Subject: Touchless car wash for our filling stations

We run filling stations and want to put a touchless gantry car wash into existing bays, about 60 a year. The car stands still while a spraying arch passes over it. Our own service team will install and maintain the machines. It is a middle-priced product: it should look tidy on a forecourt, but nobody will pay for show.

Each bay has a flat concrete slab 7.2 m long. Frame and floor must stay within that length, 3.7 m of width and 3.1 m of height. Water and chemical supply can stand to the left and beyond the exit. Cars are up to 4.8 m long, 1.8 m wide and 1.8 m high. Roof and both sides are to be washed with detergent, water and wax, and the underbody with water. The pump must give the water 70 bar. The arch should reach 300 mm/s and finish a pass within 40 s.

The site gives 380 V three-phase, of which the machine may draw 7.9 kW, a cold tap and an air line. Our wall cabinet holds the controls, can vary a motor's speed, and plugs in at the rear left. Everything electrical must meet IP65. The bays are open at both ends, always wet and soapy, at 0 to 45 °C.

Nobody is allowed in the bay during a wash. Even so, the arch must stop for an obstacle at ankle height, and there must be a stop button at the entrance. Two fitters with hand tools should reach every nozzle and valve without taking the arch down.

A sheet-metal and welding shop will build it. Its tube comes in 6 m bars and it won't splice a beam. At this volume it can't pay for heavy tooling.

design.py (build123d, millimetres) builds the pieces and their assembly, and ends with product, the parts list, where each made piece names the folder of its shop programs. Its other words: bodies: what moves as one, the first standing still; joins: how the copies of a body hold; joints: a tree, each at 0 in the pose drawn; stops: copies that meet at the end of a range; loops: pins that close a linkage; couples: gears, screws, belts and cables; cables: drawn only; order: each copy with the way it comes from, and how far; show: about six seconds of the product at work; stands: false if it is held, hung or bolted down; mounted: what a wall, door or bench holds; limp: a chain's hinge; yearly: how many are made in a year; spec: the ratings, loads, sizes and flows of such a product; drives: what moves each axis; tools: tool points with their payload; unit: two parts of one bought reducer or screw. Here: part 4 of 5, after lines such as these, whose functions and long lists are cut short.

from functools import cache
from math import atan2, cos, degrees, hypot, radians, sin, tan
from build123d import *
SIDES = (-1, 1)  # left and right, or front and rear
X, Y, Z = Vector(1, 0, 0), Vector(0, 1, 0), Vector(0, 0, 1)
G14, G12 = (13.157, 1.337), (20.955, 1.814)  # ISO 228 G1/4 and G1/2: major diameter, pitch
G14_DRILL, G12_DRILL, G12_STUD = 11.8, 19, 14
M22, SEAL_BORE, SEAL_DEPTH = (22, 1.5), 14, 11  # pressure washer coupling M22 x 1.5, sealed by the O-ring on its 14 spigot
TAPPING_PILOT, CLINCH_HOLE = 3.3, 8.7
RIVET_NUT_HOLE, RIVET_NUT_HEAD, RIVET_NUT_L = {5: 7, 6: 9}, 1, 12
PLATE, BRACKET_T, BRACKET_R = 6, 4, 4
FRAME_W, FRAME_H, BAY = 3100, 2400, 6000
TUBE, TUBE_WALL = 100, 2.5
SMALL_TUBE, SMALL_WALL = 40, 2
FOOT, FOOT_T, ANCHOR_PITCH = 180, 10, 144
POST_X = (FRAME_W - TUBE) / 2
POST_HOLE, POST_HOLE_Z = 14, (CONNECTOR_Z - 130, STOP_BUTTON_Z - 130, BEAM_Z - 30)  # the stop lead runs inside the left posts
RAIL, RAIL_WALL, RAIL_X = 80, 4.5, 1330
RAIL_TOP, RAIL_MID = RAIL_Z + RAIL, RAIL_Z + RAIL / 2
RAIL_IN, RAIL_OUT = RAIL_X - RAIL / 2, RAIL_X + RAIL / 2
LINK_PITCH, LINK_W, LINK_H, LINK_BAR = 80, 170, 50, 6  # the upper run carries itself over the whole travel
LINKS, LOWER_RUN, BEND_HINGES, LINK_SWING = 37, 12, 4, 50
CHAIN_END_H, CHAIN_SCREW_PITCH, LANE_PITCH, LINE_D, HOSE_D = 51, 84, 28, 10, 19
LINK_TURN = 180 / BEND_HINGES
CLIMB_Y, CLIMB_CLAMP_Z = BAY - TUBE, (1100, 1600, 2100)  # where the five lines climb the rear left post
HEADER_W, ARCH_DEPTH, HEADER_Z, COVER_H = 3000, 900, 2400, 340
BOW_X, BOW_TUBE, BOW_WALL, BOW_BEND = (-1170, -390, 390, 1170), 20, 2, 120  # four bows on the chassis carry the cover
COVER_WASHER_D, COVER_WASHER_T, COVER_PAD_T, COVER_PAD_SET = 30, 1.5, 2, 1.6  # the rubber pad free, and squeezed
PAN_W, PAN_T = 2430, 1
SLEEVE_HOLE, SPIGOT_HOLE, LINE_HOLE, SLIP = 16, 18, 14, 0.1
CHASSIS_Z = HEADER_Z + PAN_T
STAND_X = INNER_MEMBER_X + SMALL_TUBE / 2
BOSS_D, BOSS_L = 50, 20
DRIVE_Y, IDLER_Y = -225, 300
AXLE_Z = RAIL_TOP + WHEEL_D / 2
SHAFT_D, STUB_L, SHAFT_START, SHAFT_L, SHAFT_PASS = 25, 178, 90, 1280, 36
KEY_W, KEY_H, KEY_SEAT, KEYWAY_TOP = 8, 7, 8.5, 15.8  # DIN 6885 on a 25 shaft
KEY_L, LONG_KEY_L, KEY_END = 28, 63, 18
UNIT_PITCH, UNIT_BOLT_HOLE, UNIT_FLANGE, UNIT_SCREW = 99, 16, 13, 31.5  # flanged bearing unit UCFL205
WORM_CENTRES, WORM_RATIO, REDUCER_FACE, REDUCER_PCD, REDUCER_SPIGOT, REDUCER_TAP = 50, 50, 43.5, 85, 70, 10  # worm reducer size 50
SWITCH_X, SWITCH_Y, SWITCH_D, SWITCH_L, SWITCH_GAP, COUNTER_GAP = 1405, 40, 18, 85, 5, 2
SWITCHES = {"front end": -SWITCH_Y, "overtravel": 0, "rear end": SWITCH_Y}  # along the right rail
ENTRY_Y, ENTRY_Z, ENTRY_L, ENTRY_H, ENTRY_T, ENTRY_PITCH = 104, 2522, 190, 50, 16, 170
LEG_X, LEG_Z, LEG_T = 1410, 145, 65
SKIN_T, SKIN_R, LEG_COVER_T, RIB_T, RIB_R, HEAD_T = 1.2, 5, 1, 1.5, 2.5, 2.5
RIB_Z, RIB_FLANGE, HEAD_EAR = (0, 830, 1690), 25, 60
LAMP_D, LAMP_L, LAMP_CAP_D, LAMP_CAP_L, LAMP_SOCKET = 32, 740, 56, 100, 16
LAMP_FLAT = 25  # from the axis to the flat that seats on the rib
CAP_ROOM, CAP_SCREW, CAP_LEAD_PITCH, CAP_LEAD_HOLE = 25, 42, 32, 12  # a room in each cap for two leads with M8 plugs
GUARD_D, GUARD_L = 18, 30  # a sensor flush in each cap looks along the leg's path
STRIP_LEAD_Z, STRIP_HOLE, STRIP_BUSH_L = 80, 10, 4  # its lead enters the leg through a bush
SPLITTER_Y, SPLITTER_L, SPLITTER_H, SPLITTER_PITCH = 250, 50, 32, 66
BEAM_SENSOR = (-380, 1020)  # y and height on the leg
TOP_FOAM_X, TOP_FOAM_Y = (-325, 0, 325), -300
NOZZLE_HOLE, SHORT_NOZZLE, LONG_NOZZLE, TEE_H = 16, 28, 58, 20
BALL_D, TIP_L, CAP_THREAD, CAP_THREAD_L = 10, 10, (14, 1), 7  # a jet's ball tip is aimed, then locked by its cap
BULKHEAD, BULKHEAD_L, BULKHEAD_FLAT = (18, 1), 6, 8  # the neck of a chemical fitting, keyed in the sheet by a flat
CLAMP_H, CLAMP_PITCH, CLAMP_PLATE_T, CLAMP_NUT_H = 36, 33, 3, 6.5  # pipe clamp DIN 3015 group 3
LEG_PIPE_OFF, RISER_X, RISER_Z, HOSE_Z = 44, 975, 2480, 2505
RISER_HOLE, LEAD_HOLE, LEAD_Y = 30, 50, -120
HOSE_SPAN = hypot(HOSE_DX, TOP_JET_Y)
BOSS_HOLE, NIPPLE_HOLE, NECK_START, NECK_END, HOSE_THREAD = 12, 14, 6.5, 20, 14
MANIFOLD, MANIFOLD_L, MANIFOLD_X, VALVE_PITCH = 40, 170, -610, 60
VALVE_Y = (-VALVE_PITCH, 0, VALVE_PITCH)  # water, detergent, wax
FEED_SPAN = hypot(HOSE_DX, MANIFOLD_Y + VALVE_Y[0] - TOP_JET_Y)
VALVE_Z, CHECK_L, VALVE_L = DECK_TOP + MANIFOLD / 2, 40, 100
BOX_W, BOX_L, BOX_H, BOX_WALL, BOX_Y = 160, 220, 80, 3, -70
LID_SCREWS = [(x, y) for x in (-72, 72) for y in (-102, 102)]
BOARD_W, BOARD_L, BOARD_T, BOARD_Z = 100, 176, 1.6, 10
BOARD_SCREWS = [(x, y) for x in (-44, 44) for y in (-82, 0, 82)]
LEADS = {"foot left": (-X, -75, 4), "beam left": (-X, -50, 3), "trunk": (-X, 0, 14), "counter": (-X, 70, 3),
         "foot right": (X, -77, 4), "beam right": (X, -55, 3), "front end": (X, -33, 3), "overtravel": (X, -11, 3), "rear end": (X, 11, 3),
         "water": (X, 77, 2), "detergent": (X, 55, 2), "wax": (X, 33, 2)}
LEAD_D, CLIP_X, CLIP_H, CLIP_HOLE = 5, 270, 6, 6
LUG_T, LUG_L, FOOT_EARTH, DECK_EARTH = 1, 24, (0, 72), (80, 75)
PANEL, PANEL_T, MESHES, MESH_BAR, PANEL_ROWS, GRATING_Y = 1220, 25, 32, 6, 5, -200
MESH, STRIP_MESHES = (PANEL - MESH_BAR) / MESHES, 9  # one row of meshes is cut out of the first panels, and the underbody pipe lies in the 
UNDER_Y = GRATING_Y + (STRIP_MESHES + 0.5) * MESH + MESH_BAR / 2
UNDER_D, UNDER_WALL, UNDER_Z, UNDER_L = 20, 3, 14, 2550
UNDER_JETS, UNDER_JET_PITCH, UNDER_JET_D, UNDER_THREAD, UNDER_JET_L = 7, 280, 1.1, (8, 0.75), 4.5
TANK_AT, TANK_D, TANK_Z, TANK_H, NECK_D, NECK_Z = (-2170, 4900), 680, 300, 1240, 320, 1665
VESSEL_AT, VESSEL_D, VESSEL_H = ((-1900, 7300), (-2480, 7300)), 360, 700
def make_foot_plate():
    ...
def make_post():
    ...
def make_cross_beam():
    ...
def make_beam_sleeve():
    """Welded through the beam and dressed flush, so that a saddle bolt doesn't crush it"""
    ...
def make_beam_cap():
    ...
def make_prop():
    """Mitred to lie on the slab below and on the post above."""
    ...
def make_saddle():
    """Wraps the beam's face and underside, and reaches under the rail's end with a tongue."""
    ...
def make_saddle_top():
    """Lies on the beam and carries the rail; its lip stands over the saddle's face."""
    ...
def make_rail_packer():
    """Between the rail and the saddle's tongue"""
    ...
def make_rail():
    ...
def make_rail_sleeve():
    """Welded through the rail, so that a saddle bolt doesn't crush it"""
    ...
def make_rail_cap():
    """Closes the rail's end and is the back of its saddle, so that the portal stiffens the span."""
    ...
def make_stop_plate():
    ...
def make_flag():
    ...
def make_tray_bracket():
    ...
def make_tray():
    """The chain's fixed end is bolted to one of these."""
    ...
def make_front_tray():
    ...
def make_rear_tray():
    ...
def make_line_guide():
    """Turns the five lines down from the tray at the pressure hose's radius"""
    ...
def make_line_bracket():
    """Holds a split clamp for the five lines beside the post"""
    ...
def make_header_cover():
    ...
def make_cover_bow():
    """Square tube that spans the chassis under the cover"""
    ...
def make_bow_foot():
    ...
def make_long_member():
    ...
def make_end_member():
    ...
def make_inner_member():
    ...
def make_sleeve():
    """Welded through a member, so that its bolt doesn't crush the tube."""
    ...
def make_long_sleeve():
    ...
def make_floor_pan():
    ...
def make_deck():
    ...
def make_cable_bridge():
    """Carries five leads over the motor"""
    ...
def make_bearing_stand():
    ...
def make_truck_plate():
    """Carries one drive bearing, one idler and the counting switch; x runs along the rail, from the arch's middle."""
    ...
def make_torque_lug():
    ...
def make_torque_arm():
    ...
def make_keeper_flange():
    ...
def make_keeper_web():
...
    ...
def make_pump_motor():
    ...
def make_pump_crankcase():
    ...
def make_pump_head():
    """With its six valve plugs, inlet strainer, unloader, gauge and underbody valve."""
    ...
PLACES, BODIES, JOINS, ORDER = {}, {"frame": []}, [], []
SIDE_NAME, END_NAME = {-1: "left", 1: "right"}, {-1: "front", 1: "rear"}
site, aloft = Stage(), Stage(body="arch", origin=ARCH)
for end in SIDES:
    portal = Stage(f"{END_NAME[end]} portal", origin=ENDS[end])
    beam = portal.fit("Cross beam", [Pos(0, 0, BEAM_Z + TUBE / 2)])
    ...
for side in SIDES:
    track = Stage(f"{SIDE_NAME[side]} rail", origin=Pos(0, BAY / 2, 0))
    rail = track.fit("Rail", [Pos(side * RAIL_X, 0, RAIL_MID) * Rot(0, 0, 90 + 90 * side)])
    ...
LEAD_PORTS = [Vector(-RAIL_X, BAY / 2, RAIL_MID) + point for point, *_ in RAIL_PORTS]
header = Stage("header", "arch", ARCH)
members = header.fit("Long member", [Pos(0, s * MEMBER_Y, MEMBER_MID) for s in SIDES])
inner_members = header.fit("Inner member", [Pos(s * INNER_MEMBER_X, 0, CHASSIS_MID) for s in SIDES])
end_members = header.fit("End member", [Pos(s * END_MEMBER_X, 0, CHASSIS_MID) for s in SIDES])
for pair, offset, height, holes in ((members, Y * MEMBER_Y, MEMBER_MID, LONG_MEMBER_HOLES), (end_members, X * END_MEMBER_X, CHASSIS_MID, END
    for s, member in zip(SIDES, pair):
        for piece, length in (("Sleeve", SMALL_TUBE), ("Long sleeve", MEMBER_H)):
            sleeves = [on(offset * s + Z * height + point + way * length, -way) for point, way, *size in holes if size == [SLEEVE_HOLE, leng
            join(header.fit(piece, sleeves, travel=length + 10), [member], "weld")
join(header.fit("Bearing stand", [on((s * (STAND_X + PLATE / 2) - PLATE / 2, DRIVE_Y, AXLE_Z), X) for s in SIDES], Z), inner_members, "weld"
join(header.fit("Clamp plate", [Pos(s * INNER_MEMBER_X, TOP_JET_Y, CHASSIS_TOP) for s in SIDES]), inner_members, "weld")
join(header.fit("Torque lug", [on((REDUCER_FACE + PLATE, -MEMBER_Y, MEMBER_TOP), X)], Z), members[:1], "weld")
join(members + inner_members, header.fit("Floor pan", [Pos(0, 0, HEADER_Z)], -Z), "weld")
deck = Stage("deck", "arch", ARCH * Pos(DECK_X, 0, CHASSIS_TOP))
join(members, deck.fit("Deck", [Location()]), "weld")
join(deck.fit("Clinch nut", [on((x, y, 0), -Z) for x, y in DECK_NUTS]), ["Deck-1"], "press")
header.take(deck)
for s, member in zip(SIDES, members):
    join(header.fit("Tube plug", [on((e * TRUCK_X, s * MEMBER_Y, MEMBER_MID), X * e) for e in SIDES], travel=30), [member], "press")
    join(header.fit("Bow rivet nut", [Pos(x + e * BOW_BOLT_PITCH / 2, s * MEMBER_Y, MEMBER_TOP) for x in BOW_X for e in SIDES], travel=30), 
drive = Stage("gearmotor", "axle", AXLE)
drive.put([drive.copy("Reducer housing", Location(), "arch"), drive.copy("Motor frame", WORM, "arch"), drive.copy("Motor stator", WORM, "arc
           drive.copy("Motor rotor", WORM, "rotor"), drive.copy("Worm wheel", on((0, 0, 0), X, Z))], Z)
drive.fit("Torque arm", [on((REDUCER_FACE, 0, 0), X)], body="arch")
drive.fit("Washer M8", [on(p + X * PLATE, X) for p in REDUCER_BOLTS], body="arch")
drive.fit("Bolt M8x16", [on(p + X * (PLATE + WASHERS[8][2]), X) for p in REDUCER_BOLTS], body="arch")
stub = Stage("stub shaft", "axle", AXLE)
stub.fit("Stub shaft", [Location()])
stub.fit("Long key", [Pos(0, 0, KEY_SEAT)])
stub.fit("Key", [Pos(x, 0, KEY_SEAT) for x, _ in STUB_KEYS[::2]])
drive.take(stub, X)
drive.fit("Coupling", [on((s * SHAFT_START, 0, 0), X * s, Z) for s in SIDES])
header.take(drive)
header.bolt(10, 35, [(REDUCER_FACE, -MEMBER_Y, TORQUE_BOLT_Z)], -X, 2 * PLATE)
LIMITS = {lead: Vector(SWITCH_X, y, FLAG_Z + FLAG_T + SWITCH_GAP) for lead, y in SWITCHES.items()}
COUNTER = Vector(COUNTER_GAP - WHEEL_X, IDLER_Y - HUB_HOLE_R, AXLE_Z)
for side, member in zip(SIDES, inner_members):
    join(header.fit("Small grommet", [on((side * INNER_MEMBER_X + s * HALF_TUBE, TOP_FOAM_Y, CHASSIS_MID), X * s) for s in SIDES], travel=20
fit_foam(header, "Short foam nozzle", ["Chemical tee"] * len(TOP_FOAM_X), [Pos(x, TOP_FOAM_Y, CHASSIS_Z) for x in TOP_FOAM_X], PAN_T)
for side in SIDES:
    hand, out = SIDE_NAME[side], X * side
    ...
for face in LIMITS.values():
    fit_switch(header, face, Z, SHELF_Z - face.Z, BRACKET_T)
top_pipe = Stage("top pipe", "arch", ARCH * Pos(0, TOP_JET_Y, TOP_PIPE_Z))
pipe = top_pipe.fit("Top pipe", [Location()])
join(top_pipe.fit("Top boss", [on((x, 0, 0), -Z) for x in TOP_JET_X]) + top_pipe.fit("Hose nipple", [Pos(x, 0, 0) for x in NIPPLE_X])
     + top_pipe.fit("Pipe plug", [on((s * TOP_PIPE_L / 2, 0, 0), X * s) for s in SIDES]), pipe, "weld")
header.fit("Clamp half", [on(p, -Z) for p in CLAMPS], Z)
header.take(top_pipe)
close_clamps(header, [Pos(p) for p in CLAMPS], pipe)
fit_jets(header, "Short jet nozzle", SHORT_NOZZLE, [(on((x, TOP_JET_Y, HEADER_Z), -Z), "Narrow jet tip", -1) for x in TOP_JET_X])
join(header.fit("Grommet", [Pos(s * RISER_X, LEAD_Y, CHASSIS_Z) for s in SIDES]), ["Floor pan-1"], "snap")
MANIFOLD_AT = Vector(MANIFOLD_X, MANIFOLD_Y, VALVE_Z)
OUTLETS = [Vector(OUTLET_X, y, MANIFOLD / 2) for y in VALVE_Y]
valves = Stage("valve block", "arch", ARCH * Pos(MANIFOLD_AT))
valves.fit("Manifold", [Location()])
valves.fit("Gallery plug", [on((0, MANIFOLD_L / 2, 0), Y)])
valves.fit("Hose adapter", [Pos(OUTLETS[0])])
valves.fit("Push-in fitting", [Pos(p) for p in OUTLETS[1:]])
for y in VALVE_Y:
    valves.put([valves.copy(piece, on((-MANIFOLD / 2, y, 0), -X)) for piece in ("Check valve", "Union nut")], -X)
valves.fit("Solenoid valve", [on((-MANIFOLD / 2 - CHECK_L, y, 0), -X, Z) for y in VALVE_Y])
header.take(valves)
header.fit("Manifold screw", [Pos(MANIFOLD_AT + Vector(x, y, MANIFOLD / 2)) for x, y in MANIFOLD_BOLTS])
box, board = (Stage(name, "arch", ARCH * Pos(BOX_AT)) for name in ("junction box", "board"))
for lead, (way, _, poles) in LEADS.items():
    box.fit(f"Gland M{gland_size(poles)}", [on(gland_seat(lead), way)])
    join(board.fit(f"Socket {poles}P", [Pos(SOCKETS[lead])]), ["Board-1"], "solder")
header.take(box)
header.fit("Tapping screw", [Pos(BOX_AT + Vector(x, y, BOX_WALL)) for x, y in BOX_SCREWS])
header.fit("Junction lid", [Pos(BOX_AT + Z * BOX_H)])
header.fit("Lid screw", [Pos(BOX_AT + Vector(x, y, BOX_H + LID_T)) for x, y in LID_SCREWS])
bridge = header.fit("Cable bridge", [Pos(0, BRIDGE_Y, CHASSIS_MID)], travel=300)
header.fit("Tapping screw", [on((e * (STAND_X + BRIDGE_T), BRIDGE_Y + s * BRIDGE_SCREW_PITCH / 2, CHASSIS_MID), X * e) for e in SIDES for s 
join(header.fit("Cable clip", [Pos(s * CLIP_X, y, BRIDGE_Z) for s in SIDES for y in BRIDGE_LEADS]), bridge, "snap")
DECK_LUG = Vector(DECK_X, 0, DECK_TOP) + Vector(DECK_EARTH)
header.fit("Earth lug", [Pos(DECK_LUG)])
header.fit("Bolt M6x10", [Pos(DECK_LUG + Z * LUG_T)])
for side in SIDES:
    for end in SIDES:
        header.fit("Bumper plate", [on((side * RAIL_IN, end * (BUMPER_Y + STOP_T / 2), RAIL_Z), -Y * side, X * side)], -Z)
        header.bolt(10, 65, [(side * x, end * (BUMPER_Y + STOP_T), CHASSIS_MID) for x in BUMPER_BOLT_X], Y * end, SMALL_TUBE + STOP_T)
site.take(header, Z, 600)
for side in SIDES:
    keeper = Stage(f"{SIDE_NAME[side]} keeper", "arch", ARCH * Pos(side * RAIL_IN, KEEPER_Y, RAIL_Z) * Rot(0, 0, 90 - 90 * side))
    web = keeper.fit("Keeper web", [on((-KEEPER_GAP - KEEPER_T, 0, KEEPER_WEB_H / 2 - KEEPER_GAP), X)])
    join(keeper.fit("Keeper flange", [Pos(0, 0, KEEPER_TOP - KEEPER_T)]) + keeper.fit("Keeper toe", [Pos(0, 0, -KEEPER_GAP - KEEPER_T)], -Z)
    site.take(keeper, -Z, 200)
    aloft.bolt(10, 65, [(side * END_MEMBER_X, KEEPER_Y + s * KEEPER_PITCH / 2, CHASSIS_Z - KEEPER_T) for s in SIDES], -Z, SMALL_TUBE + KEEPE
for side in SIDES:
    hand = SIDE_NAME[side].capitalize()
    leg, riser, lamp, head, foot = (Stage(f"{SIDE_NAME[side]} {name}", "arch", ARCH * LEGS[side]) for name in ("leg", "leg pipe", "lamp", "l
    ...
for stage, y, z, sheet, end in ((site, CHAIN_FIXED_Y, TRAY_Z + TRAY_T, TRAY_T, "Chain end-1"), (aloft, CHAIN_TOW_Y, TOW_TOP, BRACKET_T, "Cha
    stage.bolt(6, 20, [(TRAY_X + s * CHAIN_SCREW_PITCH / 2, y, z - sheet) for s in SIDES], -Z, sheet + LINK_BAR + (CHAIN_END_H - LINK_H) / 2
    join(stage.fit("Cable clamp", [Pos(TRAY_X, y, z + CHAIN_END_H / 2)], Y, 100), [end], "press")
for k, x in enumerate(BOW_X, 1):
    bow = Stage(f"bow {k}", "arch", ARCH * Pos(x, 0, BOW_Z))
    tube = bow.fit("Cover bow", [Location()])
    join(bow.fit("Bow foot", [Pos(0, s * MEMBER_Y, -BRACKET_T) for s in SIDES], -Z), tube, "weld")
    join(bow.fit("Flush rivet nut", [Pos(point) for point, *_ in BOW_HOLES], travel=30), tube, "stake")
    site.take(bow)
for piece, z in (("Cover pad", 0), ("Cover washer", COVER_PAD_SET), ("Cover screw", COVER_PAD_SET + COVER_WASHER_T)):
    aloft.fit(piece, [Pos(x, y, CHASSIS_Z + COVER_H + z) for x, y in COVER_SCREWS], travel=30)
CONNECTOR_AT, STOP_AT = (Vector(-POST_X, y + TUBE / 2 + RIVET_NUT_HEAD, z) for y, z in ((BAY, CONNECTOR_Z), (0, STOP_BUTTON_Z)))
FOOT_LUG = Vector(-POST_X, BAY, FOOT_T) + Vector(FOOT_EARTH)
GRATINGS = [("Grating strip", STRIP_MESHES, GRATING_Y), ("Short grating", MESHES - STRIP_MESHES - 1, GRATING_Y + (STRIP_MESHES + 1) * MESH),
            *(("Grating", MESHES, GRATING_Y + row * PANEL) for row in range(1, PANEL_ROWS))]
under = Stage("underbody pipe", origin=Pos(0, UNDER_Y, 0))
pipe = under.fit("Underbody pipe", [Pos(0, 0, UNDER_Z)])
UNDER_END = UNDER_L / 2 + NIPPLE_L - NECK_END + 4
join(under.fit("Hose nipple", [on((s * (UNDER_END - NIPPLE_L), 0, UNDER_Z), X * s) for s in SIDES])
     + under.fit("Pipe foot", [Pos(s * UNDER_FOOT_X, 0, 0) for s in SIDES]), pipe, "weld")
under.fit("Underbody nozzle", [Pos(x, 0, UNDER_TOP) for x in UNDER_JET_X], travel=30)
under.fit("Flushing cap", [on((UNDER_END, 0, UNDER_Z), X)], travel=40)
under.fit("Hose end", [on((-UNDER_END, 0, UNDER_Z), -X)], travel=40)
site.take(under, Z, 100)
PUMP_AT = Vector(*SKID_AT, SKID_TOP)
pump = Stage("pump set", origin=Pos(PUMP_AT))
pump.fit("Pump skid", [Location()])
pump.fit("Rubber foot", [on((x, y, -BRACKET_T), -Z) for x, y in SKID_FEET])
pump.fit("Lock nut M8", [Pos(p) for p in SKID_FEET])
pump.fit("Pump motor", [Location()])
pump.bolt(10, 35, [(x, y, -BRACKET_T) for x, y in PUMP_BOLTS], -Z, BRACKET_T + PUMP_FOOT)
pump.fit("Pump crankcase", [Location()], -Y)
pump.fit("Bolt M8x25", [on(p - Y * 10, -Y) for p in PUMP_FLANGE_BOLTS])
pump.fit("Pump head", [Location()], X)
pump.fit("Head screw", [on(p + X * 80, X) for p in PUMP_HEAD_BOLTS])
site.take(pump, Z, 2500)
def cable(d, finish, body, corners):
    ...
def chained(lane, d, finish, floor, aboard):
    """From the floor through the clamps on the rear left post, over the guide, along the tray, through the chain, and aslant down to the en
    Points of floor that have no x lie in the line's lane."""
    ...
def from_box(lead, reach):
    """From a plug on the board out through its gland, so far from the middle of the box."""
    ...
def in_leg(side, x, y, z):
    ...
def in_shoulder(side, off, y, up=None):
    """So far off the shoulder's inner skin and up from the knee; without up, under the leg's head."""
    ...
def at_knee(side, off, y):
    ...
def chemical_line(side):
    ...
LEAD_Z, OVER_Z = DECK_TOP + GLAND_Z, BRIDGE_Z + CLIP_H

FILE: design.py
VALVE_INLETS = [MANIFOLD_AT + Vector(-MANIFOLD / 2 - CHECK_L - VALVE_L, y, 0) for y in VALVE_Y]
CONNECTOR_ENDS = [CONNECTOR_AT + p for p in CONNECTOR_GLANDS]
LOOP_Z, EARTH = 420, "green plastic"


def from_connector(gland, z):
    """Straight down from a gland of the base connector."""
    tip = CONNECTOR_ENDS[gland]
    return [tip, Vector(tip.X, tip.Y, z)]


CABLES = [
    chained(0, LINE_D, "grey plastic", [*from_connector(0, LOOP_Z), (BAY + 76, LOOP_Z - 60), (CLIMB_Y, LOOP_Z - 60)], from_box("trunk", 400)[::-1]),
    chained(1, LINE_D, "orange plastic", [*from_connector(1, LOOP_Z), (BAY + 90, LOOP_Z - 60), (CLIMB_Y, LOOP_Z - 60)],
            [(-330, 70, ENTRY_Z), *(Vector(x, DRIVE_Y, AXLE_Z) + MOTOR_GLAND for x in (-70, 0))]),
    chained(2, HOSE_D, "black rubber", [PUMP_AT + PUMP_OUTLET, PUMP_AT + PUMP_OUTLET - Y * 240, (CLIMB_Y, 800)], [VALVE_INLETS[0] - X * 180, VALVE_INLETS[0]]),
    *(chained(3 + k, LINE_D, "white plastic", [(*at, VESSEL_H), (*at, VESSEL_H + 120), (CLIMB_Y, 950)], [VALVE_INLETS[k + 1] - X * (180 + 30 * k), VALVE_INLETS[k + 1]])
      for k, at in enumerate(VESSEL_AT)),
    cable(LEAD_D, "black rubber", "arch", [*from_box("counter", 190), (-950, 80, COUNTER.Z), COUNTER + X * (SWITCH_L + 60), COUNTER + X * SWITCH_L])]
for k, lead in enumerate(("water", "detergent", "wax")):
    start, coil, over = from_box(lead, 130 + 12 * k), VALVE_INLETS[k] + Vector(VALVE_L - 35, 0, COIL_TOP), 2575 + 8 * k
    CABLES.append(cable(LEAD_D, "black rubber", "arch", [*start, (start[-1].X, start[-1].Y, over), (coil.X, coil.Y, over), coil]))
for side in SIDES:
    def along_header(lead):
        """Leads to the right cross the bridge."""
        start = from_box(lead, 160)
        return start + [(x, start[-1].Y, z) for x, z in ((-STAND_X - 10, OVER_Z), (STAND_X + 10, OVER_Z), (500, LEAD_Z)) if side > 0]

    riser_x, hand, (beam_y, beam_z) = side * RISER_X, SIDE_NAME[side], BEAM_SENSOR
    CABLES += [
        cable(LEAD_D, "black rubber", "arch", [*along_header(f"foot {hand}"), (riser_x, LEAD_Y - 12, LEAD_Z), in_shoulder(side, LEG_T / 2, LEAD_Y - 12),
                                               at_knee(side, LEG_T / 2, -410), in_leg(side, LEG_T / 2, -410, 300),
                                               *(in_leg(side, LEG_T / 2, -SPLITTER_Y, RIB_T + SPLITTER_H + up) for up in (60, 0))]),
        cable(LEAD_D, "black rubber", "arch", [*along_header(f"beam {hand}"), (riser_x, LEAD_Y, LEAD_Z), in_shoulder(side, 40, LEAD_Y), at_knee(side, 40, beam_y),
                                               in_leg(side, 40, beam_y, RIB_Z[2] - 50), in_leg(side, 16, beam_y, beam_z + 200), in_leg(side, 16, beam_y, beam_z + 9)])]
    for end, hole, z, plug in ((-1, -1, 20, LAMP_L / 2), *((end, 1, 27, LAMP_CAP_Y + GUARD_BACK) for end in SIDES)):  # to the lamp and the two guards
        y = end * (LAMP_SCREW_Y + hole * (CAP_LEAD_PITCH / 2 - 3))
        corners = [(end * SPLITTER_L / 2 - SPLITTER_Y, z), (y, z), (y, -LAMP_FLAT), (end * plug, -LAMP_FLAT)]
        CABLES.append(cable(3.5, "black rubber", "arch", [in_leg(side, LEG_T / 2, *corner) for corner in corners]))
    for end in SIDES:  # to the two strips, from the top of the splitter
        y = end * 15 - SPLITTER_Y
        way_in = [(y, RIB_T + SPLITTER_H), (y, STRIP_LEAD_Z), (end * (ARCH_DEPTH / 2 - STRIP_BUSH_L), STRIP_LEAD_Z)]
        CABLES.append(cable(3.5, "black rubber", "arch", [in_leg(side, LEG_T / 2, *point) for point in way_in]))
    for lead in SWITCHES if side > 0 else ():
        start, top = along_header(lead), LIMITS[lead] + Z * SWITCH_L
        CABLES.append(cable(LEAD_D, "black rubber", "arch", [*start, (side * 1050, start[0].Y, LEAD_Z - 20), (side * 1200, top.Y, 2516), (top.X, top.Y, 2516), top]))
LOW_HOLE, MID_HOLE, TOP_HOLE = POST_HOLE_Z
STOP_LEAD = [STOP_AT + STOP_GLAND, STOP_AT + STOP_GLAND - Z * 135,
             *((-POST_X, y, z) for y, z in ((150, MID_HOLE - 60), (150, MID_HOLE), (0, MID_HOLE), (0, TOP_HOLE), (85, TOP_HOLE), (85, RAIL_MID))),
             *(port + X * x for port, xs in zip(LEAD_PORTS, ((-50, 40), (40, -50))) for x in xs),
             *((-RAIL_OUT - 50, y, TOP_HOLE) for y in (BAY - 100, BAY + 110)),
             *((-POST_X, y, z) for y, z in ((BAY + 110, TOP_HOLE), (BAY, TOP_HOLE), (BAY, LOW_HOLE), (BAY + 100, LOW_HOLE))), *from_connector(2, LOW_HOLE)[::-1]]
LEVEL_LEAD = [Vector(TANK_AT) + LEVEL_SEAT + Y * out for out in (20, 100)] + [(-1780, 5950, 4), (-1660, BAY + 130, 4), *from_connector(6, 200)[::-1]]
LEFT_OUTLET, RIGHT_OUTLET = (MANIFOLD_AT + p + Z * 5 for p in OUTLETS[:0:-1])
CABLES += [
    cable(8, "blue plastic", "arch", [LEFT_OUTLET, (LEFT_OUTLET.X, LEFT_OUTLET.Y, 2600), (-1080, LEFT_OUTLET.Y, 2600), (-1080, LEAD_Y + 14, 2600),
                                      (-RISER_X, LEAD_Y + 14, 2600), *chemical_line(-1)]),
    cable(8, "blue plastic", "arch", [RIGHT_OUTLET, (RIGHT_OUTLET.X, RIGHT_OUTLET.Y, 2565), (-450, RIGHT_OUTLET.Y, 2565),
                                      *((x, y, CHASSIS_Z + TEE_H) for x, y in ((-450, RIGHT_OUTLET.Y), (-450, TOP_FOAM_Y), (450, TOP_FOAM_Y), (800, LEAD_Y + 14), (RISER_X, LEAD_Y + 14))), *chemical_line(1)]),
    cable(32, "grey rubber", "frame", [Vector(TANK_AT) + TANK_OUTLET, Vector(TANK_AT) + TANK_OUTLET + Y * 200, PUMP_AT + PUMP_INLET - Y * 250, PUMP_AT + PUMP_INLET]),
    cable(HOSE_D, "light grey rubber", "frame", [PUMP_AT + UNDER_OUTLET, PUMP_AT + UNDER_OUTLET - Y * 150, (-1605, 5500, 10), (-1605, 600, 10), (-1605, UNDER_Y, UNDER_Z),
                                                 (-UNDER_END - HOSE_END_L, UNDER_Y, UNDER_Z)]),
    cable(6, "black rubber", "frame", STOP_LEAD),
    cable(LEAD_D, "black rubber", "frame", LEVEL_LEAD),
    cable(18, "#4f7a55 plastic", "frame", [Vector(TANK_AT) + FILL_TAIL + step for step in ((0, 0, 0), (0, 0, 9 - FILL_TAIL.Z), (-250, 2500, 9 - FILL_TAIL.Z))]),
    cable(14, "black rubber", "frame", [PUMP_AT + PUMP_GLAND, PUMP_AT + PUMP_GLAND - Y * 400, CONNECTOR_ENDS[3] - Z * 170, CONNECTOR_ENDS[3]]),
    cable(LEAD_D, "black rubber", "frame", [PUMP_AT + UNDER_COIL, PUMP_AT + UNDER_COIL + Z * 60, CONNECTOR_ENDS[4] - Z * 200, CONNECTOR_ENDS[4]]),
    cable(4, EARTH, "frame", [CONNECTOR_ENDS[5], CONNECTOR_ENDS[5] - Z * 300, *(FOOT_LUG + Vector(0, LUG_L + y, z) for y, z in ((30, 80), (30, 3), (0, 3)))]),
    cable(4, EARTH, "arch", [*(Vector(x, DRIVE_Y, AXLE_Z) + MOTOR_EARTH for x in (0, -60)), *(DECK_LUG + Vector(LUG_L + x, 0, 3) for x in (40, 0))])]


if __name__ == "__main__":
    assembly = Compound(children=[
        *[place * make_cross_beam() for place in PLACES["Cross beam"]],  # Cross beam
        *[place * make_beam_sleeve() for place in PLACES["Beam sleeve"]],  # Beam sleeve
        *[place * make_beam_cap() for place in PLACES["Beam cap"]],  # Beam cap
        *[place * make_post() for place in PLACES["Post"]],  # Post
        *[place * make_foot_plate() for place in PLACES["Foot plate"]],  # Foot plate
        *[place * make_saddle() for place in PLACES["Saddle"]],  # Saddle
        *[place * make_saddle_top() for place in PLACES["Saddle top"]],  # Saddle top
        *[place * make_rail_packer() for place in PLACES["Rail packer"]],  # Rail packer
        *[place * make_rail_sleeve() for place in PLACES["Rail sleeve"]],  # Rail sleeve
        *[place * make_bolt(10, 130) for place in PLACES["Bolt M10x130"]],  # Bolt M10x130
        *[place * make_bolt(10, 110) for place in PLACES["Bolt M10x110"]],  # Bolt M10x110
        *[place * make_bolt(8, 25) for place in PLACES["Bolt M8x25"]],  # Bolt M8x25
        *[place * make_lock_nut(8) for place in PLACES["Lock nut M8"]],  # Lock nut M8
        *[place * make_prop() for place in PLACES["Prop"]],  # Prop
        *[place * make_anchor(FOOT_T) for place in PLACES["Anchor"]],  # Anchor
        *[place * make_rail() for place in PLACES["Rail"]],  # Rail
        *[place * make_rail_cap() for place in PLACES["Rail cap"]],  # Rail cap
        *[place * make_stop_plate() for place in PLACES["Stop plate"]],  # Stop plate
        *[place * make_flag() for place in PLACES["Flag"]],  # Flag
        *[place * make_tray_bracket() for place in PLACES["Tray bracket"]],  # Tray bracket
        *[place * make_front_tray() for place in PLACES["Front tray"]],  # Front tray
        *[place * make_tray() for place in PLACES["Tray"]],  # Tray
        *[place * make_rear_tray() for place in PLACES["Rear tray"]],  # Rear tray
        *[place * make_line_guide() for place in PLACES["Line guide"]],  # Line guide
        *[place * make_line_bracket() for place in PLACES["Line bracket"]],  # Line bracket
        *[place * make_buffer() for place in PLACES["Buffer"]],  # Buffer
        *[place * make_washer() for place in PLACES["Thick washer"]],  # Thick washer
        *[place * make_bolt(12, 120) for place in PLACES["Bolt M12x120"]],  # Bolt M12x120
        *[place * make_lock_nut(12) for place in PLACES["Lock nut M12"]],  # Lock nut M12
        *[place * make_long_member() for place in PLACES["Long member"]],  # Long member
        *[place * make_inner_member() for place in PLACES["Inner member"]],  # Inner member
        *[place * make_end_member() for place in PLACES["End member"]],  # End member
        *[place * make_sleeve() for place in PLACES["Sleeve"]],  # Sleeve
        *[place * make_long_sleeve() for place in PLACES["Long sleeve"]],  # Long sleeve
        *[place * make_tube_plug() for place in PLACES["Tube plug"]],  # Tube plug
        *[place * make_bearing_stand() for place in PLACES["Bearing stand"]],  # Bearing stand
        *[place * make_torque_lug() for place in PLACES["Torque lug"]],  # Torque lug
        *[place * make_floor_pan() for place in PLACES["Floor pan"]],  # Floor pan
        *[place * make_deck() for place in PLACES["Deck"]],  # Deck
        *[place * make_clinch_nut(6, CLINCH_HOLE, 11, 4) for place in PLACES["Clinch nut"]],  # Clinch nut
        *[place * make_weld_nut() for place in PLACES["Weld nut"]],  # Weld nut
        *[place * make_reducer_housing() for place in PLACES["Reducer housing"]],  # Reducer housing
        *[place * make_motor_frame() for place in PLACES["Motor frame"]],  # Motor frame
        *[place * make_motor_stator() for place in PLACES["Motor stator"]],  # Motor stator
        *[place * make_motor_rotor() for place in PLACES["Motor rotor"]],  # Motor rotor
        *[place * make_worm_wheel() for place in PLACES["Worm wheel"]],  # Worm wheel
        *[place * make_torque_arm() for place in PLACES["Torque arm"]],  # Torque arm
        *[place * make_bolt(8, 16) for place in PLACES["Bolt M8x16"]],  # Bolt M8x16
        *[place * make_stub_shaft() for place in PLACES["Stub shaft"]],  # Stub shaft
        *[place * make_key(LONG_KEY_L) for place in PLACES["Long key"]],  # Long key
        *[place * make_key(KEY_L) for place in PLACES["Key"]],  # Key
        *[place * make_coupling() for place in PLACES["Coupling"]],  # Coupling
        *[place * make_bolt(10, 35) for place in PLACES["Bolt M10x35"]],  # Bolt M10x35
        *[place * make_lock_nut(10) for place in PLACES["Lock nut M10"]],  # Lock nut M10
        *[place * make_side_roller() for place in PLACES["Side roller"]],  # Side roller
        *[place * make_outer_ring() for place in PLACES["Outer ring"]],  # Outer ring
        *[place * make_inner_ring() for place in PLACES["Inner ring"]],  # Inner ring
        *[place * make_roller_pin() for place in PLACES["Roller pin"]],  # Roller pin
        *[place * make_half_shaft() for place in PLACES["Half shaft"]],  # Half shaft
        *[place * make_truck_plate() for place in PLACES["Truck plate"]],  # Truck plate
        *[place * make_unit_housing() for place in PLACES["Bearing housing"]],  # Bearing housing
        *[place * make_unit_insert() for place in PLACES["Bearing insert"]],  # Bearing insert
        *[place * make_bolt(12, 40) for place in PLACES["Bolt M12x40"]],  # Bolt M12x40
        *[place * make_set_screw(6) for place in PLACES["Set screw"]],  # Set screw
        *[place * make_tow_bracket() for place in PLACES["Tow bracket"]],  # Tow bracket
        *[place * make_bolt(10, 65) for place in PLACES["Bolt M10x65"]],  # Bolt M10x65
        *[place * make_drive_hub() for place in PLACES["Drive hub"]],  # Drive hub
        *[place * make_wheel_spacer() for place in PLACES["Wheel spacer"]],  # Wheel spacer
        *[place * make_end_washer() for place in PLACES["End washer"]],  # End washer
        *[place * make_bolt(10, 20) for place in PLACES["Bolt M10x20"]],  # Bolt M10x20
        *[place * make_tread() for place in PLACES["Tread"]],  # Tread
        *[place * make_idler_hub() for place in PLACES["Idler hub"]],  # Idler hub
        *[place * make_idler_spacer() for place in PLACES["Idler spacer"]],  # Idler spacer
        *[place * make_idler_pin() for place in PLACES["Idler pin"]],  # Idler pin
        *[place * make_switch_bracket() for place in PLACES["Switch bracket"]],  # Switch bracket
        *[place * make_proximity_switch() for place in PLACES["Proximity switch"]],  # Proximity switch

        *[place * make_plain_nut(SWITCH_D, 24, SWITCH_NUT_T) for place in PLACES["Switch nut"]],  # Switch nut
        *[place * make_top_pipe() for place in PLACES["Top pipe"]],  # Top pipe
        *[place * make_top_boss() for place in PLACES["Top boss"]],  # Top boss
        *[place * make_hose_nipple() for place in PLACES["Hose nipple"]],  # Hose nipple
        *[place * make_pipe_plug() for place in PLACES["Pipe plug"]],  # Pipe plug
        *[place * make_pipe_nipple() for place in PLACES["Pipe nipple"]],  # Pipe nipple
        *[place * make_clamp_half() for place in PLACES["Clamp half"]],  # Clamp half
        *[place * make_cap_screw(6, 30) for place in PLACES["Clamp screw"]],  # Clamp screw
        *[place * make_clamp_plate() for place in PLACES["Clamp plate"]],  # Clamp plate
        *[place * make_jet_nozzle(SHORT_NOZZLE) for place in PLACES["Short jet nozzle"]],  # Short jet nozzle
        *[place * make_jet_tip(1) for place in PLACES["Narrow jet tip"]],  # Narrow jet tip
        *[place * make_jet_tip(2) for place in PLACES["Wide jet tip"]],  # Wide jet tip
        *[place * make_nozzle_cap() for place in PLACES["Nozzle cap"]],  # Nozzle cap
        *[place * make_nozzle_holder(2) for place in PLACES["Chemical tee"]],  # Chemical tee
        *[place * make_plain_nut(BULKHEAD[0], 22, 4) for place in PLACES["Bulkhead nut"]],  # Bulkhead nut
        *[place * make_foam_nozzle(SHORT_NOZZLE) for place in PLACES["Short foam nozzle"]],  # Short foam nozzle
        *[place * make_manifold() for place in PLACES["Manifold"]],  # Manifold
        *[place * make_set_screw(10, 8) for place in PLACES["Gallery plug"]],  # Gallery plug
        *[place * make_hose_adapter() for place in PLACES["Hose adapter"]],  # Hose adapter
        *[place * make_push_in_fitting() for place in PLACES["Push-in fitting"]],  # Push-in fitting
        *[place * make_check_valve() for place in PLACES["Check valve"]],  # Check valve
        *[place * make_union_nut() for place in PLACES["Union nut"]],  # Union nut
        *[place * make_solenoid_valve() for place in PLACES["Solenoid valve"]],  # Solenoid valve
        *[place * make_cap_screw(6, 50) for place in PLACES["Manifold screw"]],  # Manifold screw
        *[place * make_junction_box() for place in PLACES["Junction box"]],  # Junction box
        *[place * make_board() for place in PLACES["Board"]],  # Board
        *[place * make_gland(12) for place in PLACES["Gland M12"]],  # Gland M12
        *[place * make_socket(2) for place in PLACES["Socket 2P"]],  # Socket 2P
        *[place * make_socket(3) for place in PLACES["Socket 3P"]],  # Socket 3P
        *[place * make_gland(16) for place in PLACES["Gland M16"]],  # Gland M16
        *[place * make_socket(4) for place in PLACES["Socket 4P"]],  # Socket 4P
        *[place * make_socket(14) for place in PLACES["Socket 14P"]],  # Socket 14P
        *[place * make_pan_screw(3, 8, 5.6, 2.4, 0.5) for place in PLACES["Board screw"]],  # Board screw
        *[place * make_pan_screw(4.2, 9.5, 8, 3.5, 3.4) for place in PLACES["Tapping screw"]],  # Tapping screw
        *[place * make_junction_lid() for place in PLACES["Junction lid"]],  # Junction lid
        *[place * make_cap_screw(4, 16) for place in PLACES["Lid screw"]],  # Lid screw
        *[place * make_keeper_flange() for place in PLACES["Keeper flange"]],  # Keeper flange
        *[place * make_keeper_web() for place in PLACES["Keeper web"]],  # Keeper web
        *[place * make_keeper_toe() for place in PLACES["Keeper toe"]],  # Keeper toe
        *[place * make_bumper_plate() for place in PLACES["Bumper plate"]],  # Bumper plate
        *[place * make_left_leg_tray() for place in PLACES["Left leg tray"]],  # Left leg tray
        *[place * make_left_shoulder() for place in PLACES["Left shoulder"]],  # Left shoulder
        *[place * make_leg_rib() for place in PLACES["Leg rib"]],  # Leg rib
        *[place * make_foot_rib() for place in PLACES["Foot rib"]],  # Foot rib
        *[place * make_clamp_stand() for place in PLACES["Clamp stand"]],  # Clamp stand
        *[place * make_cover_seal() for place in PLACES["Cover seal"]],  # Cover seal
        *[place * make_leg_head() for place in PLACES["Leg head"]],  # Leg head
        *[place * make_nut_bar() for place in PLACES["Nut bar"]],  # Nut bar
        *[place * make_knee_gusset() for place in PLACES["Knee gusset"]],  # Knee gusset
        *[place * make_lip_angle() for place in PLACES["Lip angle"]],  # Lip angle
        *[place * make_rivet_nut(5, SKIN_T) for place in PLACES["Lip rivet nut"]],  # Lip rivet nut
        *[place * make_rivet_nut(5, RIB_T) for place in PLACES["Rib rivet nut"]],  # Rib rivet nut
        *[place * make_button_screw(5, 16, 9.5) for place in PLACES["Leg cover screw"]],  # Leg cover screw
        *[place * make_left_leg_pipe() for place in PLACES["Left leg pipe"]],  # Left leg pipe
        *[place * make_leg_boss() for place in PLACES["Leg boss"]],  # Leg boss
        *[place * make_jet_nozzle(LONG_NOZZLE) for place in PLACES["Long jet nozzle"]],  # Long jet nozzle
        *[place * make_nozzle_holder(1) for place in PLACES["Chemical elbow"]],  # Chemical elbow
        *[place * make_foam_nozzle(LONG_NOZZLE) for place in PLACES["Long foam nozzle"]],  # Long foam nozzle
        *[place * make_beam_sensor() for place in PLACES["Beam sensor"]],  # Beam sensor
        *[place * make_plain_nut(12, 17, SWITCH_NUT_T) for place in PLACES["Sensor nut"]],  # Sensor nut
        *[place * make_lamp_tube() for place in PLACES["Lamp tube"]],  # Lamp tube
        *[place * make_lamp_cap() for place in PLACES["Lamp cap"]],  # Lamp cap
        *[place * make_countersunk_screw(5, 60) for place in PLACES["Lamp screw"]],  # Lamp screw
        *[place * make_guard_sensor() for place in PLACES["Guard sensor"]],  # Guard sensor
        *[place * make_splitter() for place in PLACES["Splitter"]],  # Splitter
        *[place * make_leg_strip() for place in PLACES["Leg strip"]],  # Leg strip
        *[place * make_leg_cover() for place in PLACES["Leg cover"]],  # Leg cover
        *[place * make_right_leg_tray() for place in PLACES["Right leg tray"]],  # Right leg tray
        *[place * make_right_shoulder() for place in PLACES["Right shoulder"]],  # Right shoulder
        *[place * make_right_leg_pipe() for place in PLACES["Right leg pipe"]],  # Right leg pipe
        *[place * make_hose(HOSE_SPAN, HOSE_Z - RISER_Z) for place in PLACES["Corner hose"]],  # Corner hose
        *[place * make_hose(FEED_SPAN, 0) for place in PLACES["Feed hose"]],  # Feed hose
        *[place * make_header_cover() for place in PLACES["Header cover"]],  # Header cover
        *[place * make_cover_bow() for place in PLACES["Cover bow"]],  # Cover bow
        *[place * make_bow_foot() for place in PLACES["Bow foot"]],  # Bow foot
        *[place * make_rivet_nut(6, BOW_WALL) for place in PLACES["Bow rivet nut"]],  # Bow rivet nut
        *[place * make_rivet_nut(6, BOW_WALL, flush=True) for place in PLACES["Flush rivet nut"]],  # Flush rivet nut
        *[place * make_bolt(6, 16) for place in PLACES["Bolt M6x16"]],  # Bolt M6x16
        *[place * make_cover_washer(COVER_PAD_T) for place in PLACES["Cover pad"]],  # Cover pad
        *[place * make_cover_washer(COVER_WASHER_T) for place in PLACES["Cover washer"]],  # Cover washer
        *[place * make_button_screw(6, 20, 10.5) for place in PLACES["Cover screw"]],  # Cover screw
        *[place * make_grommet(LEAD_HOLE, PAN_T) for place in PLACES["Grommet"]],  # Grommet
        *[place * make_grommet(LINE_HOLE, SMALL_WALL) for place in PLACES["Small grommet"]],  # Small grommet
        *[place * make_grommet(POST_HOLE, TUBE_WALL) for place in PLACES["Post grommet"]],  # Post grommet
        *[place * make_grommet(POST_HOLE, RAIL_WALL) for place in PLACES["Rail grommet"]],  # Rail grommet
        *[place * make_tow_spacer() for place in PLACES["Tow spacer"]],  # Tow spacer
        *[place * make_tow_arm() for place in PLACES["Tow arm"]],  # Tow arm
        *[place * make_bolt(6, 55) for place in PLACES["Bolt M6x55"]],  # Bolt M6x55
        *[place * make_chain_end() for place in PLACES["Chain end"]],  # Chain end
        *[place * make_chain_link() for place in PLACES["Chain link"]],  # Chain link
        *[place * make_cable_clamp() for place in PLACES["Cable clamp"]],  # Cable clamp
        *[place * make_bolt(6, 10) for place in PLACES["Bolt M6x10"]],  # Bolt M6x10
        *[place * make_base_connector() for place in PLACES["Base connector"]],  # Base connector
        *[place * make_stop_station() for place in PLACES["Stop station"]],  # Stop station
        *[place * make_stop_button() for place in PLACES["Stop button"]],  # Stop button
        *[place * make_rivet_nut(5, TUBE_WALL) for place in PLACES["Rivet nut"]],  # Rivet nut
        *[place * make_cap_screw(5, 20) for place in PLACES["Box screw"]],  # Box screw
        *[place * make_earth_lug() for place in PLACES["Earth lug"]],  # Earth lug
        *[place * make_cable_bridge() for place in PLACES["Cable bridge"]],  # Cable bridge
        *[place * make_cable_clip() for place in PLACES["Cable clip"]],  # Cable clip
        *[place * make_entry_clamp() for place in PLACES["Entry clamp"]],  # Entry clamp
        *[place * make_bolt(6, 20) for place in PLACES["Bolt M6x20"]],  # Bolt M6x20
        *[place * make_bolt(6, 30) for place in PLACES["Bolt M6x30"]],  # Bolt M6x30
        *[place * make_bolt(10, 80) for place in PLACES["Bolt M10x80"]],  # Bolt M10x80
        *[place * make_lock_nut(6) for place in PLACES["Lock nut M6"]],  # Lock nut M6
        *[place * make_plain_washer(8) for place in PLACES["Washer M8"]],  # Washer M8
        *[place * make_plain_washer(12) for place in PLACES["Washer M12"]],  # Washer M12
        *[place * make_circlip() for place in PLACES["Circlip"]],  # Circlip
        *[place * make_grating(MESHES) for place in PLACES["Grating"]],  # Grating
        *[place * make_grating(STRIP_MESHES) for place in PLACES["Grating strip"]],  # Grating strip
        *[place * make_grating(MESHES - STRIP_MESHES - 1) for place in PLACES["Short grating"]],  # Short grating
        *[place * make_underbody_pipe() for place in PLACES["Underbody pipe"]],  # Underbody pipe
        *[place * make_underbody_nozzle() for place in PLACES["Underbody nozzle"]],  # Underbody nozzle
        *[place * make_flushing_cap() for place in PLACES["Flushing cap"]],  # Flushing cap
        *[place * make_pipe_foot() for place in PLACES["Pipe foot"]],  # Pipe foot
        *[place * make_anchor(BRACKET_T) for place in PLACES["Pipe anchor"]],  # Pipe anchor
        *[place * make_hose_end() for place in PLACES["Hose end"]],  # Hose end
        *[place * make_tank_stand() for place in PLACES["Tank stand"]],  # Tank stand
        *[place * make_water_tank() for place in PLACES["Water tank"]],  # Water tank
        *[place * make_tank_lid() for place in PLACES["Tank lid"]],  # Tank lid
        *[place * make_float_valve() for place in PLACES["Float valve"]],  # Float valve
        *[place * make_level_switch() for place in PLACES["Level switch"]],  # Level switch
        *[place * make_chemical_vessel() for place in PLACES["Chemical vessel"]],  # Chemical vessel
        *[place * make_pump_skid() for place in PLACES["Pump skid"]],  # Pump skid
        *[place * make_buffer() for place in PLACES["Rubber foot"]],  # Rubber foot
        *[place * make_pump_motor() for place in PLACES["Pump motor"]],  # Pump motor
        *[place * make_pump_crankcase() for place in PLACES["Pump crankcase"]],  # Pump crankcase
        *[place * make_pump_head() for place in PLACES["Pump head"]],  # Pump head
        *[place * make_cap_screw(8, 100) for place in PLACES["Head screw"]],  # Head screw
    ])


# ---------------------------------------------------------------- the product

GALVANISED, STEEL, STAINLESS = "galvanised steel DX51D", "mild steel S235", "stainless steel 304"
ZINC, BLUE, DARK = "zinc steel", "#2b4a86 paint", "#45484a paint"
MADE = {
    (GALVANISED, ZINC): ["Post", "Cross beam", "Beam cap", "Prop", "Rail", "Tray bracket", "Tray", "Front tray", "Rear tray", "Flag", "Line guide"],
    (STEEL, "#b4b8ba paint"): ["Foot plate", "Beam sleeve", "Rail sleeve", "Rail packer", "Stop plate", "Line bracket"],
    (STEEL, ZINC): ["Truck plate", "Torque arm", "Switch bracket", "Tow bracket", "Tow arm", "Keeper flange", "Keeper web", "Keeper toe", "Pump skid"],
    (STEEL, DARK): ["Saddle", "Saddle top", "Rail cap", "Sleeve", "Long sleeve", "Bearing stand", "Torque lug", "Bumper plate"],
    # The chassis is welded from galvanised stock, so that laps and bores keep their zinc; the seams get zinc primer under the powder.
    (GALVANISED, DARK): ["Long member", "End member", "Inner member", "Floor pan", "Deck"],
    (STAINLESS, BLUE): ["Left leg tray", "Right leg tray", "Left shoulder", "Right shoulder", "Lip angle", "Knee gusset", "Leg rib", "Foot rib", "Leg head", "Clamp stand", "Nut bar", "Leg cover"],
    ("aluminium 5052-H32", "aluminium"): ["Cable bridge"],
    (STAINLESS, "stainless steel"): ["Stub shaft", "Half shaft", "Coupling", "Idler pin", "Idler spacer", "Roller pin", "Tow spacer", "Top pipe", "Left leg pipe",
                                     "Right leg pipe", "Underbody pipe", "Top boss", "Leg boss", "Hose nipple", "Pipe nipple", "Pipe plug", "Pipe foot", "Manifold", "Wheel spacer",
                                     "Cover bow", "Bow foot"],
    ("acetal (POM)", "black plastic"): ["Side roller"],
    ("acetal (POM)", "white plastic"): ["Lamp cap"],
    ("ASA", "#3f63a8 plastic"): ["Header cover"],
    ("FR4", "green plastic"): ["Board"]}
STANDARD = {**{name: name.replace("Bolt", "ISO4017") for name in PLACES if name.startswith("Bolt")},
            **{name: name.replace("Lock nut", "ISO7040") for name in PLACES if name.startswith("Lock nut")},
            "Washer M8": "ISO7089 M8", "Washer M12": "ISO7089 M12", "Set screw": "ISO4026 M6x10", "Manifold screw": "ISO4762 M6x50", "Head screw": "ISO4762 M8x100",
            "Lid screw": "ISO4762 M4x16", "Box screw": "ISO4762 M5x20", "Board screw": "ISO7045 M3x8", "Tapping screw": "TAPPING 4.2x9.5", "Clamp screw": "ISO4762 M6x30",
            "Cover screw": "ISO7380 M6x20", "Leg cover screw": "ISO7380 M5x16", "Lamp screw": "ISO10642 M5x60"}


def thread(male, size, start, way, length):
    return {"male": male, "d": size[0], "pitch": size[1], "from": list(Vector(start)), "to": list(Vector(start) + way * length)}


def stud(size, length=MALE_L, z=0):
    return thread(True, size, Z * z, -Z, length)


def tapped(size, length, z=0):
    return thread(False, size, Z * z, Z, length)


def bought(name, material, finish, grams, *threads):
    return {"bought": name, "material": material, "finish": finish, "grams": grams, **({"threads": list(threads)} if threads else {})}


GEARMOTOR = "worm reducer NMRV050 50:1 with motor IEC 71, 380 V 0.37 kW 1400 rpm IP66, with thermal protector"
PUMP = "pump set: motor IEC 132, 380 V 7.5 kW IP65, close-coupled to a triplex pump 45 L/min 70 bar with strainer, unloader, relief valve, gauge and underbody valve"
CHAIN, TANK = "drag chain 38 x 150, pitch 80, R100", "stainless water tank 450 L with lid, inlet, overflow, ball valve and stand"
WHEEL = "wheel 160 x 40, wet-grip polyurethane cast on a six-hole aluminium centre, keyed 25 H7 or bored 47 N7"
CHECK, GRATING = "check valve G1/2, 200 bar, with union nut and gasket", "moulded glass-fibre grating 25 thick, mesh 38"
FLANGED, STOP_UNIT = "flanged ball bearing unit UCFL205, stainless, sealed", "emergency stop switch, latching, 2 NC, 24 V 3 A IP66"
PIECES = {name: {"folder": name.lower().replace(" ", "_"), "material": material, "finish": finish} for (material, finish), names in MADE.items() for name in names}
PIECES |= {name: {"bought": size, "material": STAINLESS, "finish": "stainless steel"} for name, size in STANDARD.items()}
PIECES |= {
    "Gland M12": {"bought": "GLAND M12"}, "Gland M16": {"bought": "GLAND M16"},
    "Clinch nut": {"bought": "CLINCH M6"},
    "Weld nut": bought("weld nut DIN 929 M5", STAINLESS, "stainless steel", 2, tapped((5, 0.8), 4.7, -0.7)),
    **{name: bought("sealed ball bearing 6204-2RS, stainless", "stainless steel 420", "steel", grams) for name, grams in (("Inner ring", 35), ("Outer ring", 71))},
    "Anchor": bought("wedge anchor M12 x 110 with nut and washer", STEEL, ZINC, 60),
    "Pipe anchor": bought("wedge anchor M12 x 100 with nut and washer", STEEL, ZINC, 55),
    "Thick washer": bought("washer DIN 7349 13 x 30 x 6", STAINLESS, "stainless steel", 27),
    "Circlip": bought("circlip DIN 472 47 x 1.75", "stainless spring steel 301", "stainless steel", 7) | {"flexible": True},
    **{name: bought(f"blind rivet nut M{d} for a wall of {wall}", STAINLESS, "stainless steel", grams, tapped((d, pitch), 7, -RIVET_NUT_L)) | {"set": True}
       for name, d, pitch, wall, grams in (("Rivet nut", 5, 0.8, TUBE_WALL, 2.5), ("Lip rivet nut", 5, 0.8, SKIN_T, 2.5), ("Rib rivet nut", 5, 0.8, RIB_T, 2.5),
                                           ("Bow rivet nut", 6, 1, BOW_WALL, 4))},
    "Flush rivet nut": bought(f"blind rivet nut M6 with small countersunk head for a wall of {BOW_WALL}", STAINLESS, "stainless steel", 4,
                              tapped((6, 1), 7, -RIVET_NUT_L)) | {"set": True},
    "Cover washer": bought("wide washer 6.4 x 30 x 1.5", STAINLESS, "stainless steel", 8),
    "Cover pad": bought("rubber washer 6.4 x 30 x 2", "rubber EPDM", "black rubber", 1.6),
    "End washer": bought("washer DIN 440 11 x 34 x 3", STAINLESS, "stainless steel", 19),
    "Tube plug": bought("ribbed end plug for tube 60 x 40 x 2", "LDPE", "black plastic", 11),
    "Cover seal": bought("self-adhesive closed-cell EPDM foam tape 25 x 1.5", "foam", "black rubber", 13),
    "Drive hub": bought(WHEEL, "aluminium 6061-T6", "aluminium", 1560, thread(False, (6, 1), (KEYWAY_TOP, 0, HUB_SCREW), X, BOSS_D / 2 - KEYWAY_TOP)),
    "Idler hub": bought(WHEEL, "aluminium 6061-T6", "aluminium", 1370),
    "Tread": bought(WHEEL, "TPU", "#c8501e plastic", 140),
    "Earth lug": bought("earth ring terminal M6, 4 mm2, tinned", "copper", "tin", 3),
    "Cable clip": bought("push-in cable clip 5 mm", "PA6", "black plastic", 0.5) | {"flexible": True},
    "Entry clamp": bought("split cable entry clamp with five grommets", "PA6", "black plastic", 140),
    "Clamp plate": bought("weld plate DIN 3015 group 3", STAINLESS, "stainless steel", 40, *(thread(False, (6, 1), (0, s * CLAMP_PITCH / 2, 0), Z, CLAMP_PLATE_T + CLAMP_NUT_H) for s in SIDES)),
    "Key": bought("parallel key DIN 6885 A 8x7x28", STAINLESS, "stainless steel", 12),
    "Long key": bought("parallel key DIN 6885 A 8x7x63", STAINLESS, "stainless steel", 27),
    "Buffer": bought("rubber buffer 40 x 40 with M8 stud", "rubber NR", "black rubber", 80, stud((8, 1.25), 20)),
    "Rubber foot": bought("rubber machine foot 40 x 40 with M8 stud", "rubber NR", "black rubber", 80, stud((8, 1.25), 20)),
    "Bearing housing": bought(FLANGED, STAINLESS, "stainless steel", 500),
    "Bearing insert": bought(FLANGED, "stainless steel 420", "steel", 130, thread(False, (6, 1), (SHAFT_D / 2, 0, UNIT_SCREW), X, 4.5)),
    "Reducer housing": bought(GEARMOTOR, "aluminium A380", "#3d6fb0 paint", 2300, *(thread(False, (8, 1.25), p, -X, REDUCER_TAP) for p in REDUCER_BOLTS)),
    "Worm wheel": bought(GEARMOTOR, "phosphor bronze", "bronze", 1200),
    "Motor frame": bought(GEARMOTOR, "aluminium A380", "#3d6fb0 paint", 1900),
    "Motor stator": bought(GEARMOTOR, "copper", "copper", 3000),
    "Motor rotor": bought(GEARMOTOR, "steel C45", "steel", 1900),
    "Chain link": bought(CHAIN, "PA6-GF30", "black plastic", 180),
    "Chain end": bought(CHAIN, "PA6-GF30", "black plastic", 185),
    "Cable clamp": bought("strain relief clamp for drag chain 38 x 150, 5 ways", "rubber EPDM", "black rubber", 175),
    **{name: bought(f"adjustable-ball nozzle body G1/4, {length} long with its tip, 100 bar", STAINLESS, "stainless steel", grams,
                    stud(G14), stud(CAP_THREAD, CAP_THREAD_L + 1, length - TIP_L - 1))
       for name, length, grams in (("Short jet nozzle", SHORT_NOZZLE, 32), ("Long jet nozzle", LONG_NOZZLE, 52))},
    "Nozzle cap": bought("locking cap M14x1 for a ball tip", STAINLESS, "stainless steel", 9, tapped(CAP_THREAD, CAP_THREAD_L, -CAP_THREAD_L)),
    "Narrow jet tip": bought("flat jet ball tip, 50 degrees, 0.95 mm", "stainless steel 420", "stainless steel", 4),
    # The side jets are 760 apart; each covers 1020 on a car 1800 wide, and 795 on one 2000 wide.
    "Wide jet tip": bought("flat jet ball tip, 95 degrees, 0.95 mm", "stainless steel 420", "stainless steel", 4),
    "Underbody nozzle": bought("flat jet insert M8x0.75, 110 degrees, 1.1 mm", STAINLESS, "stainless steel", 1.7, stud(UNDER_THREAD, UNDER_JET_L)),  # 370 wide at 130
    "Flushing cap": bought("blanking cap M22x1.5 with 14 spigot and O-ring", STAINLESS, "stainless steel", 60, tapped(M22, -HOSE_NUT_L)),
    "Short foam nozzle": bought("full cone chemical nozzle G1/4, 95 degrees, 0.8 mm", STAINLESS, "stainless steel", 35, stud(G14)),
    "Long foam nozzle": bought("full cone chemical nozzle G1/4, 95 degrees, 0.8 mm, long", STAINLESS, "stainless steel", 55, stud(G14)),
    **{f"Chemical {kind}": bought(f"push-in bulkhead {kind} 8 mm, G1/4 female, neck M18x1", "PP", "grey plastic", grams,
                                  tapped(G14, MALE_L + 2, -BULKHEAD_L), stud(BULKHEAD, BULKHEAD_L)) for kind, grams in (("tee", 10), ("elbow", 9))},
    "Bulkhead nut": bought("bulkhead nut M18x1", STAINLESS, "stainless steel", 5, tapped(BULKHEAD, 4)),
    "Push-in fitting": bought("push-in fitting 8 mm, G1/4", STAINLESS, "stainless steel", 25, stud(G14)),
    "Hose adapter": bought("adapter G1/4 to M22x1.5", STAINLESS, "stainless steel", 60, stud(G14), stud(M22, HOSE_THREAD, ADAPTER_L)),
    "Hose end": bought("crimped hose end with knurled M22x1.5 swivel nut, 14 spigot and O-ring", STAINLESS, "stainless steel", 110, tapped(M22, -HOSE_NUT_L)),
    **{name: bought(f"wire-braided hose EN 857 2SC DN10 x {length}, 330 bar, with M22x1.5 swivel nuts, 14 spigots and O-rings", "rubber EPDM", "black rubber", 350,
                    *(thread(False, M22, (s * span / 2, 0, min(s * drop, 0)), -Z, HOSE_NUT_L) for s in SIDES))
       for name, length, span, drop in (("Corner hose", 515, HOSE_SPAN, HOSE_Z - RISER_Z), ("Feed hose", 470, FEED_SPAN, 0))},
    "Gallery plug": bought("taper plug DIN 906 M10x1", STAINLESS, "stainless steel", 4, stud((10, 1), 8)),
    "Check valve": bought(CHECK, STAINLESS, "stainless steel", 120, stud(G12, G12_STUD)),
    "Union nut": bought(CHECK, STAINLESS, "stainless steel", 45, tapped(G12, G12_STUD, UNION_FACE - 2)),
    "Solenoid valve": bought("solenoid valve G1/2, 100 bar, 24 V 10 W IP65, with hose union", STAINLESS, "stainless steel", 750, stud(G12, G12_STUD)),
    "Clamp half": bought("pipe clamp DIN 3015, 22 mm", "PP", "green plastic", 18),
    "Proximity switch": bought("inductive proximity sensor M18, flush, 8 mm, PNP NC, 24 V 0.3 W IP67", "brass C360", "chrome", 90, stud((18, 1), SWITCH_L - 6, SWITCH_L - 6)),
    "Switch nut": bought("thin nut M18x1", "brass C360", "chrome", 8, tapped((18, 1), SWITCH_NUT_T)),
    "Beam sensor": bought("through-beam sensor with M12 nose, 24 V 0.5 W IP67", "PBT-GF30", "light grey plastic", 30, stud((12, 1), 30, 30)),
    "Sensor nut": bought("thin nut M12x1", "brass C360", "chrome", 4, tapped((12, 1), SWITCH_NUT_T)),
    "Lamp tube": bought("LED tube 32 x 740 with an M8 plug in its end, blue, 24 V 6 W IP68", "PC", "#c4ccff plastic", 290),
    "Guard sensor": bought("short ultrasonic sensor M18 with M8 plug, set to 120 mm, PNP NC, 24 V 0.6 W IP67", "PBT-GF30", "white plastic", 14,
                           stud((GUARD_D, 1), GUARD_L, GUARD_L)),
    "Splitter": bought("five-way M8 connector block with AND link, 24 V 2 A IP67", "PBT-GF30", "black plastic", 50),
    "Leg strip": bought("self-adhesive pressure-sensitive foam edge 40 x 35 x 1600, normally closed, yields 20 after switching, M8 lead, 24 V 0.5 A IP67",
                        "rubber EPDM", "black rubber", 400),
    "Float valve": bought("compact float valve G1/2, 6 bar, 30 L/min", "PP", "white plastic", 90, stud(G12, G12_STUD)),
    "Level switch": bought("side-mounted float level switch G1/2, 24 V 0.5 A IP67", "PP", "white plastic", 35, stud(G12, G12_STUD)),
    "Post grommet": bought(f"open grommet 14 x 9 for a wall of {TUBE_WALL}", "rubber EPDM", "black rubber", 1),
    "Rail grommet": bought(f"open grommet 14 x 9 for a wall of {RAIL_WALL}", "rubber EPDM", "black rubber", 1),
    "Grommet": bought("open grommet 50 x 45", "rubber EPDM", "black rubber", 4),
    "Small grommet": bought("open grommet 14 x 9", "rubber EPDM", "black rubber", 1),
    "Junction box": bought("junction box 160 x 220 x 86 IP66", "PC V0", "light grey plastic", 420,
                           *(thread(False, (3, 0.5), (x, y, BOARD_Z), -Z, BOARD_Z - BOX_WALL) for x, y in BOARD_SCREWS),
                           *(thread(False, (4, 0.7), (x, y, BOX_H), -Z, 14) for x, y in LID_SCREWS),
                           *(thread(False, (gland_size(poles), 1.5), gland_seat(lead), -way, BOX_WALL) for lead, (way, _, poles) in LEADS.items())),
    "Junction lid": bought("gasketed lid 160 x 220", "PC V0", "clear", 180),
    **{f"Socket {poles}P": bought(f"pluggable terminal block connector 3.81 mm, {poles} poles, 8 A", "PA6 V0", "green plastic", 1.2 * poles) for poles in (2, 3, 4, 14)},

    "Base connector": bought("terminal box with heavy-duty connector socket, 500 V 35 A IP66", "PC V0", "light grey plastic", 700),
    "Stop station": bought(STOP_UNIT, "PC V0", "yellow plastic", 170),
    "Stop button": bought(STOP_UNIT, "PC V0", "red plastic", 20),
    **{name: bought(f"{GRATING}, {PANEL} x {rows * MESH + MESH_BAR:.0f}", "glass-fibre polyester", "#d9761a plastic", round(18300 * rows / MESHES)) for name, rows, _ in GRATINGS},
    "Water tank": bought(TANK, STAINLESS, "stainless steel", 22000, thread(False, G12, FILL_SEAT, -X, 18), thread(False, G12, LEVEL_SEAT, -Y, 18)),
    "Tank lid": bought(TANK, STAINLESS, "stainless steel", 1500),
    "Tank stand": bought(TANK, STAINLESS, "stainless steel", 6500),
    "Chemical vessel": bought("air-pressurised foam vessel 60 L, 4 bar, lined, with dip tube, air coupling, gauge and safety valve", STEEL, "#b3202a paint", 18000),
    "Pump motor": bought(PUMP, "cast iron", "#2f6b5a paint", 58000, *(thread(False, (8, 1.25), p, Y, 20) for p in PUMP_FLANGE_BOLTS)),
    "Pump crankcase": bought(PUMP, "aluminium A380", "#3d8fc0 paint", 9000, *(thread(False, (8, 1.25), p, -X, 25) for p in PUMP_HEAD_BOLTS)),
    "Pump head": bought(PUMP, "brass CW617N", "brass", 9000)}


def hinge(name, carrier, at, axis):
    return {"name": name, "type": "hinge", "on": carrier, "moves": name, "at": list(Vector(at)), "axis": list(axis)}


def chain_bend(k, travel=0):
    """How far hinge k of the chain is bent: the loop rolls on by one link for two pitches of travel."""
    return LINK_TURN * (0 <= k - LOWER_RUN + travel / (2 * LINK_PITCH) < BEND_HINGES)
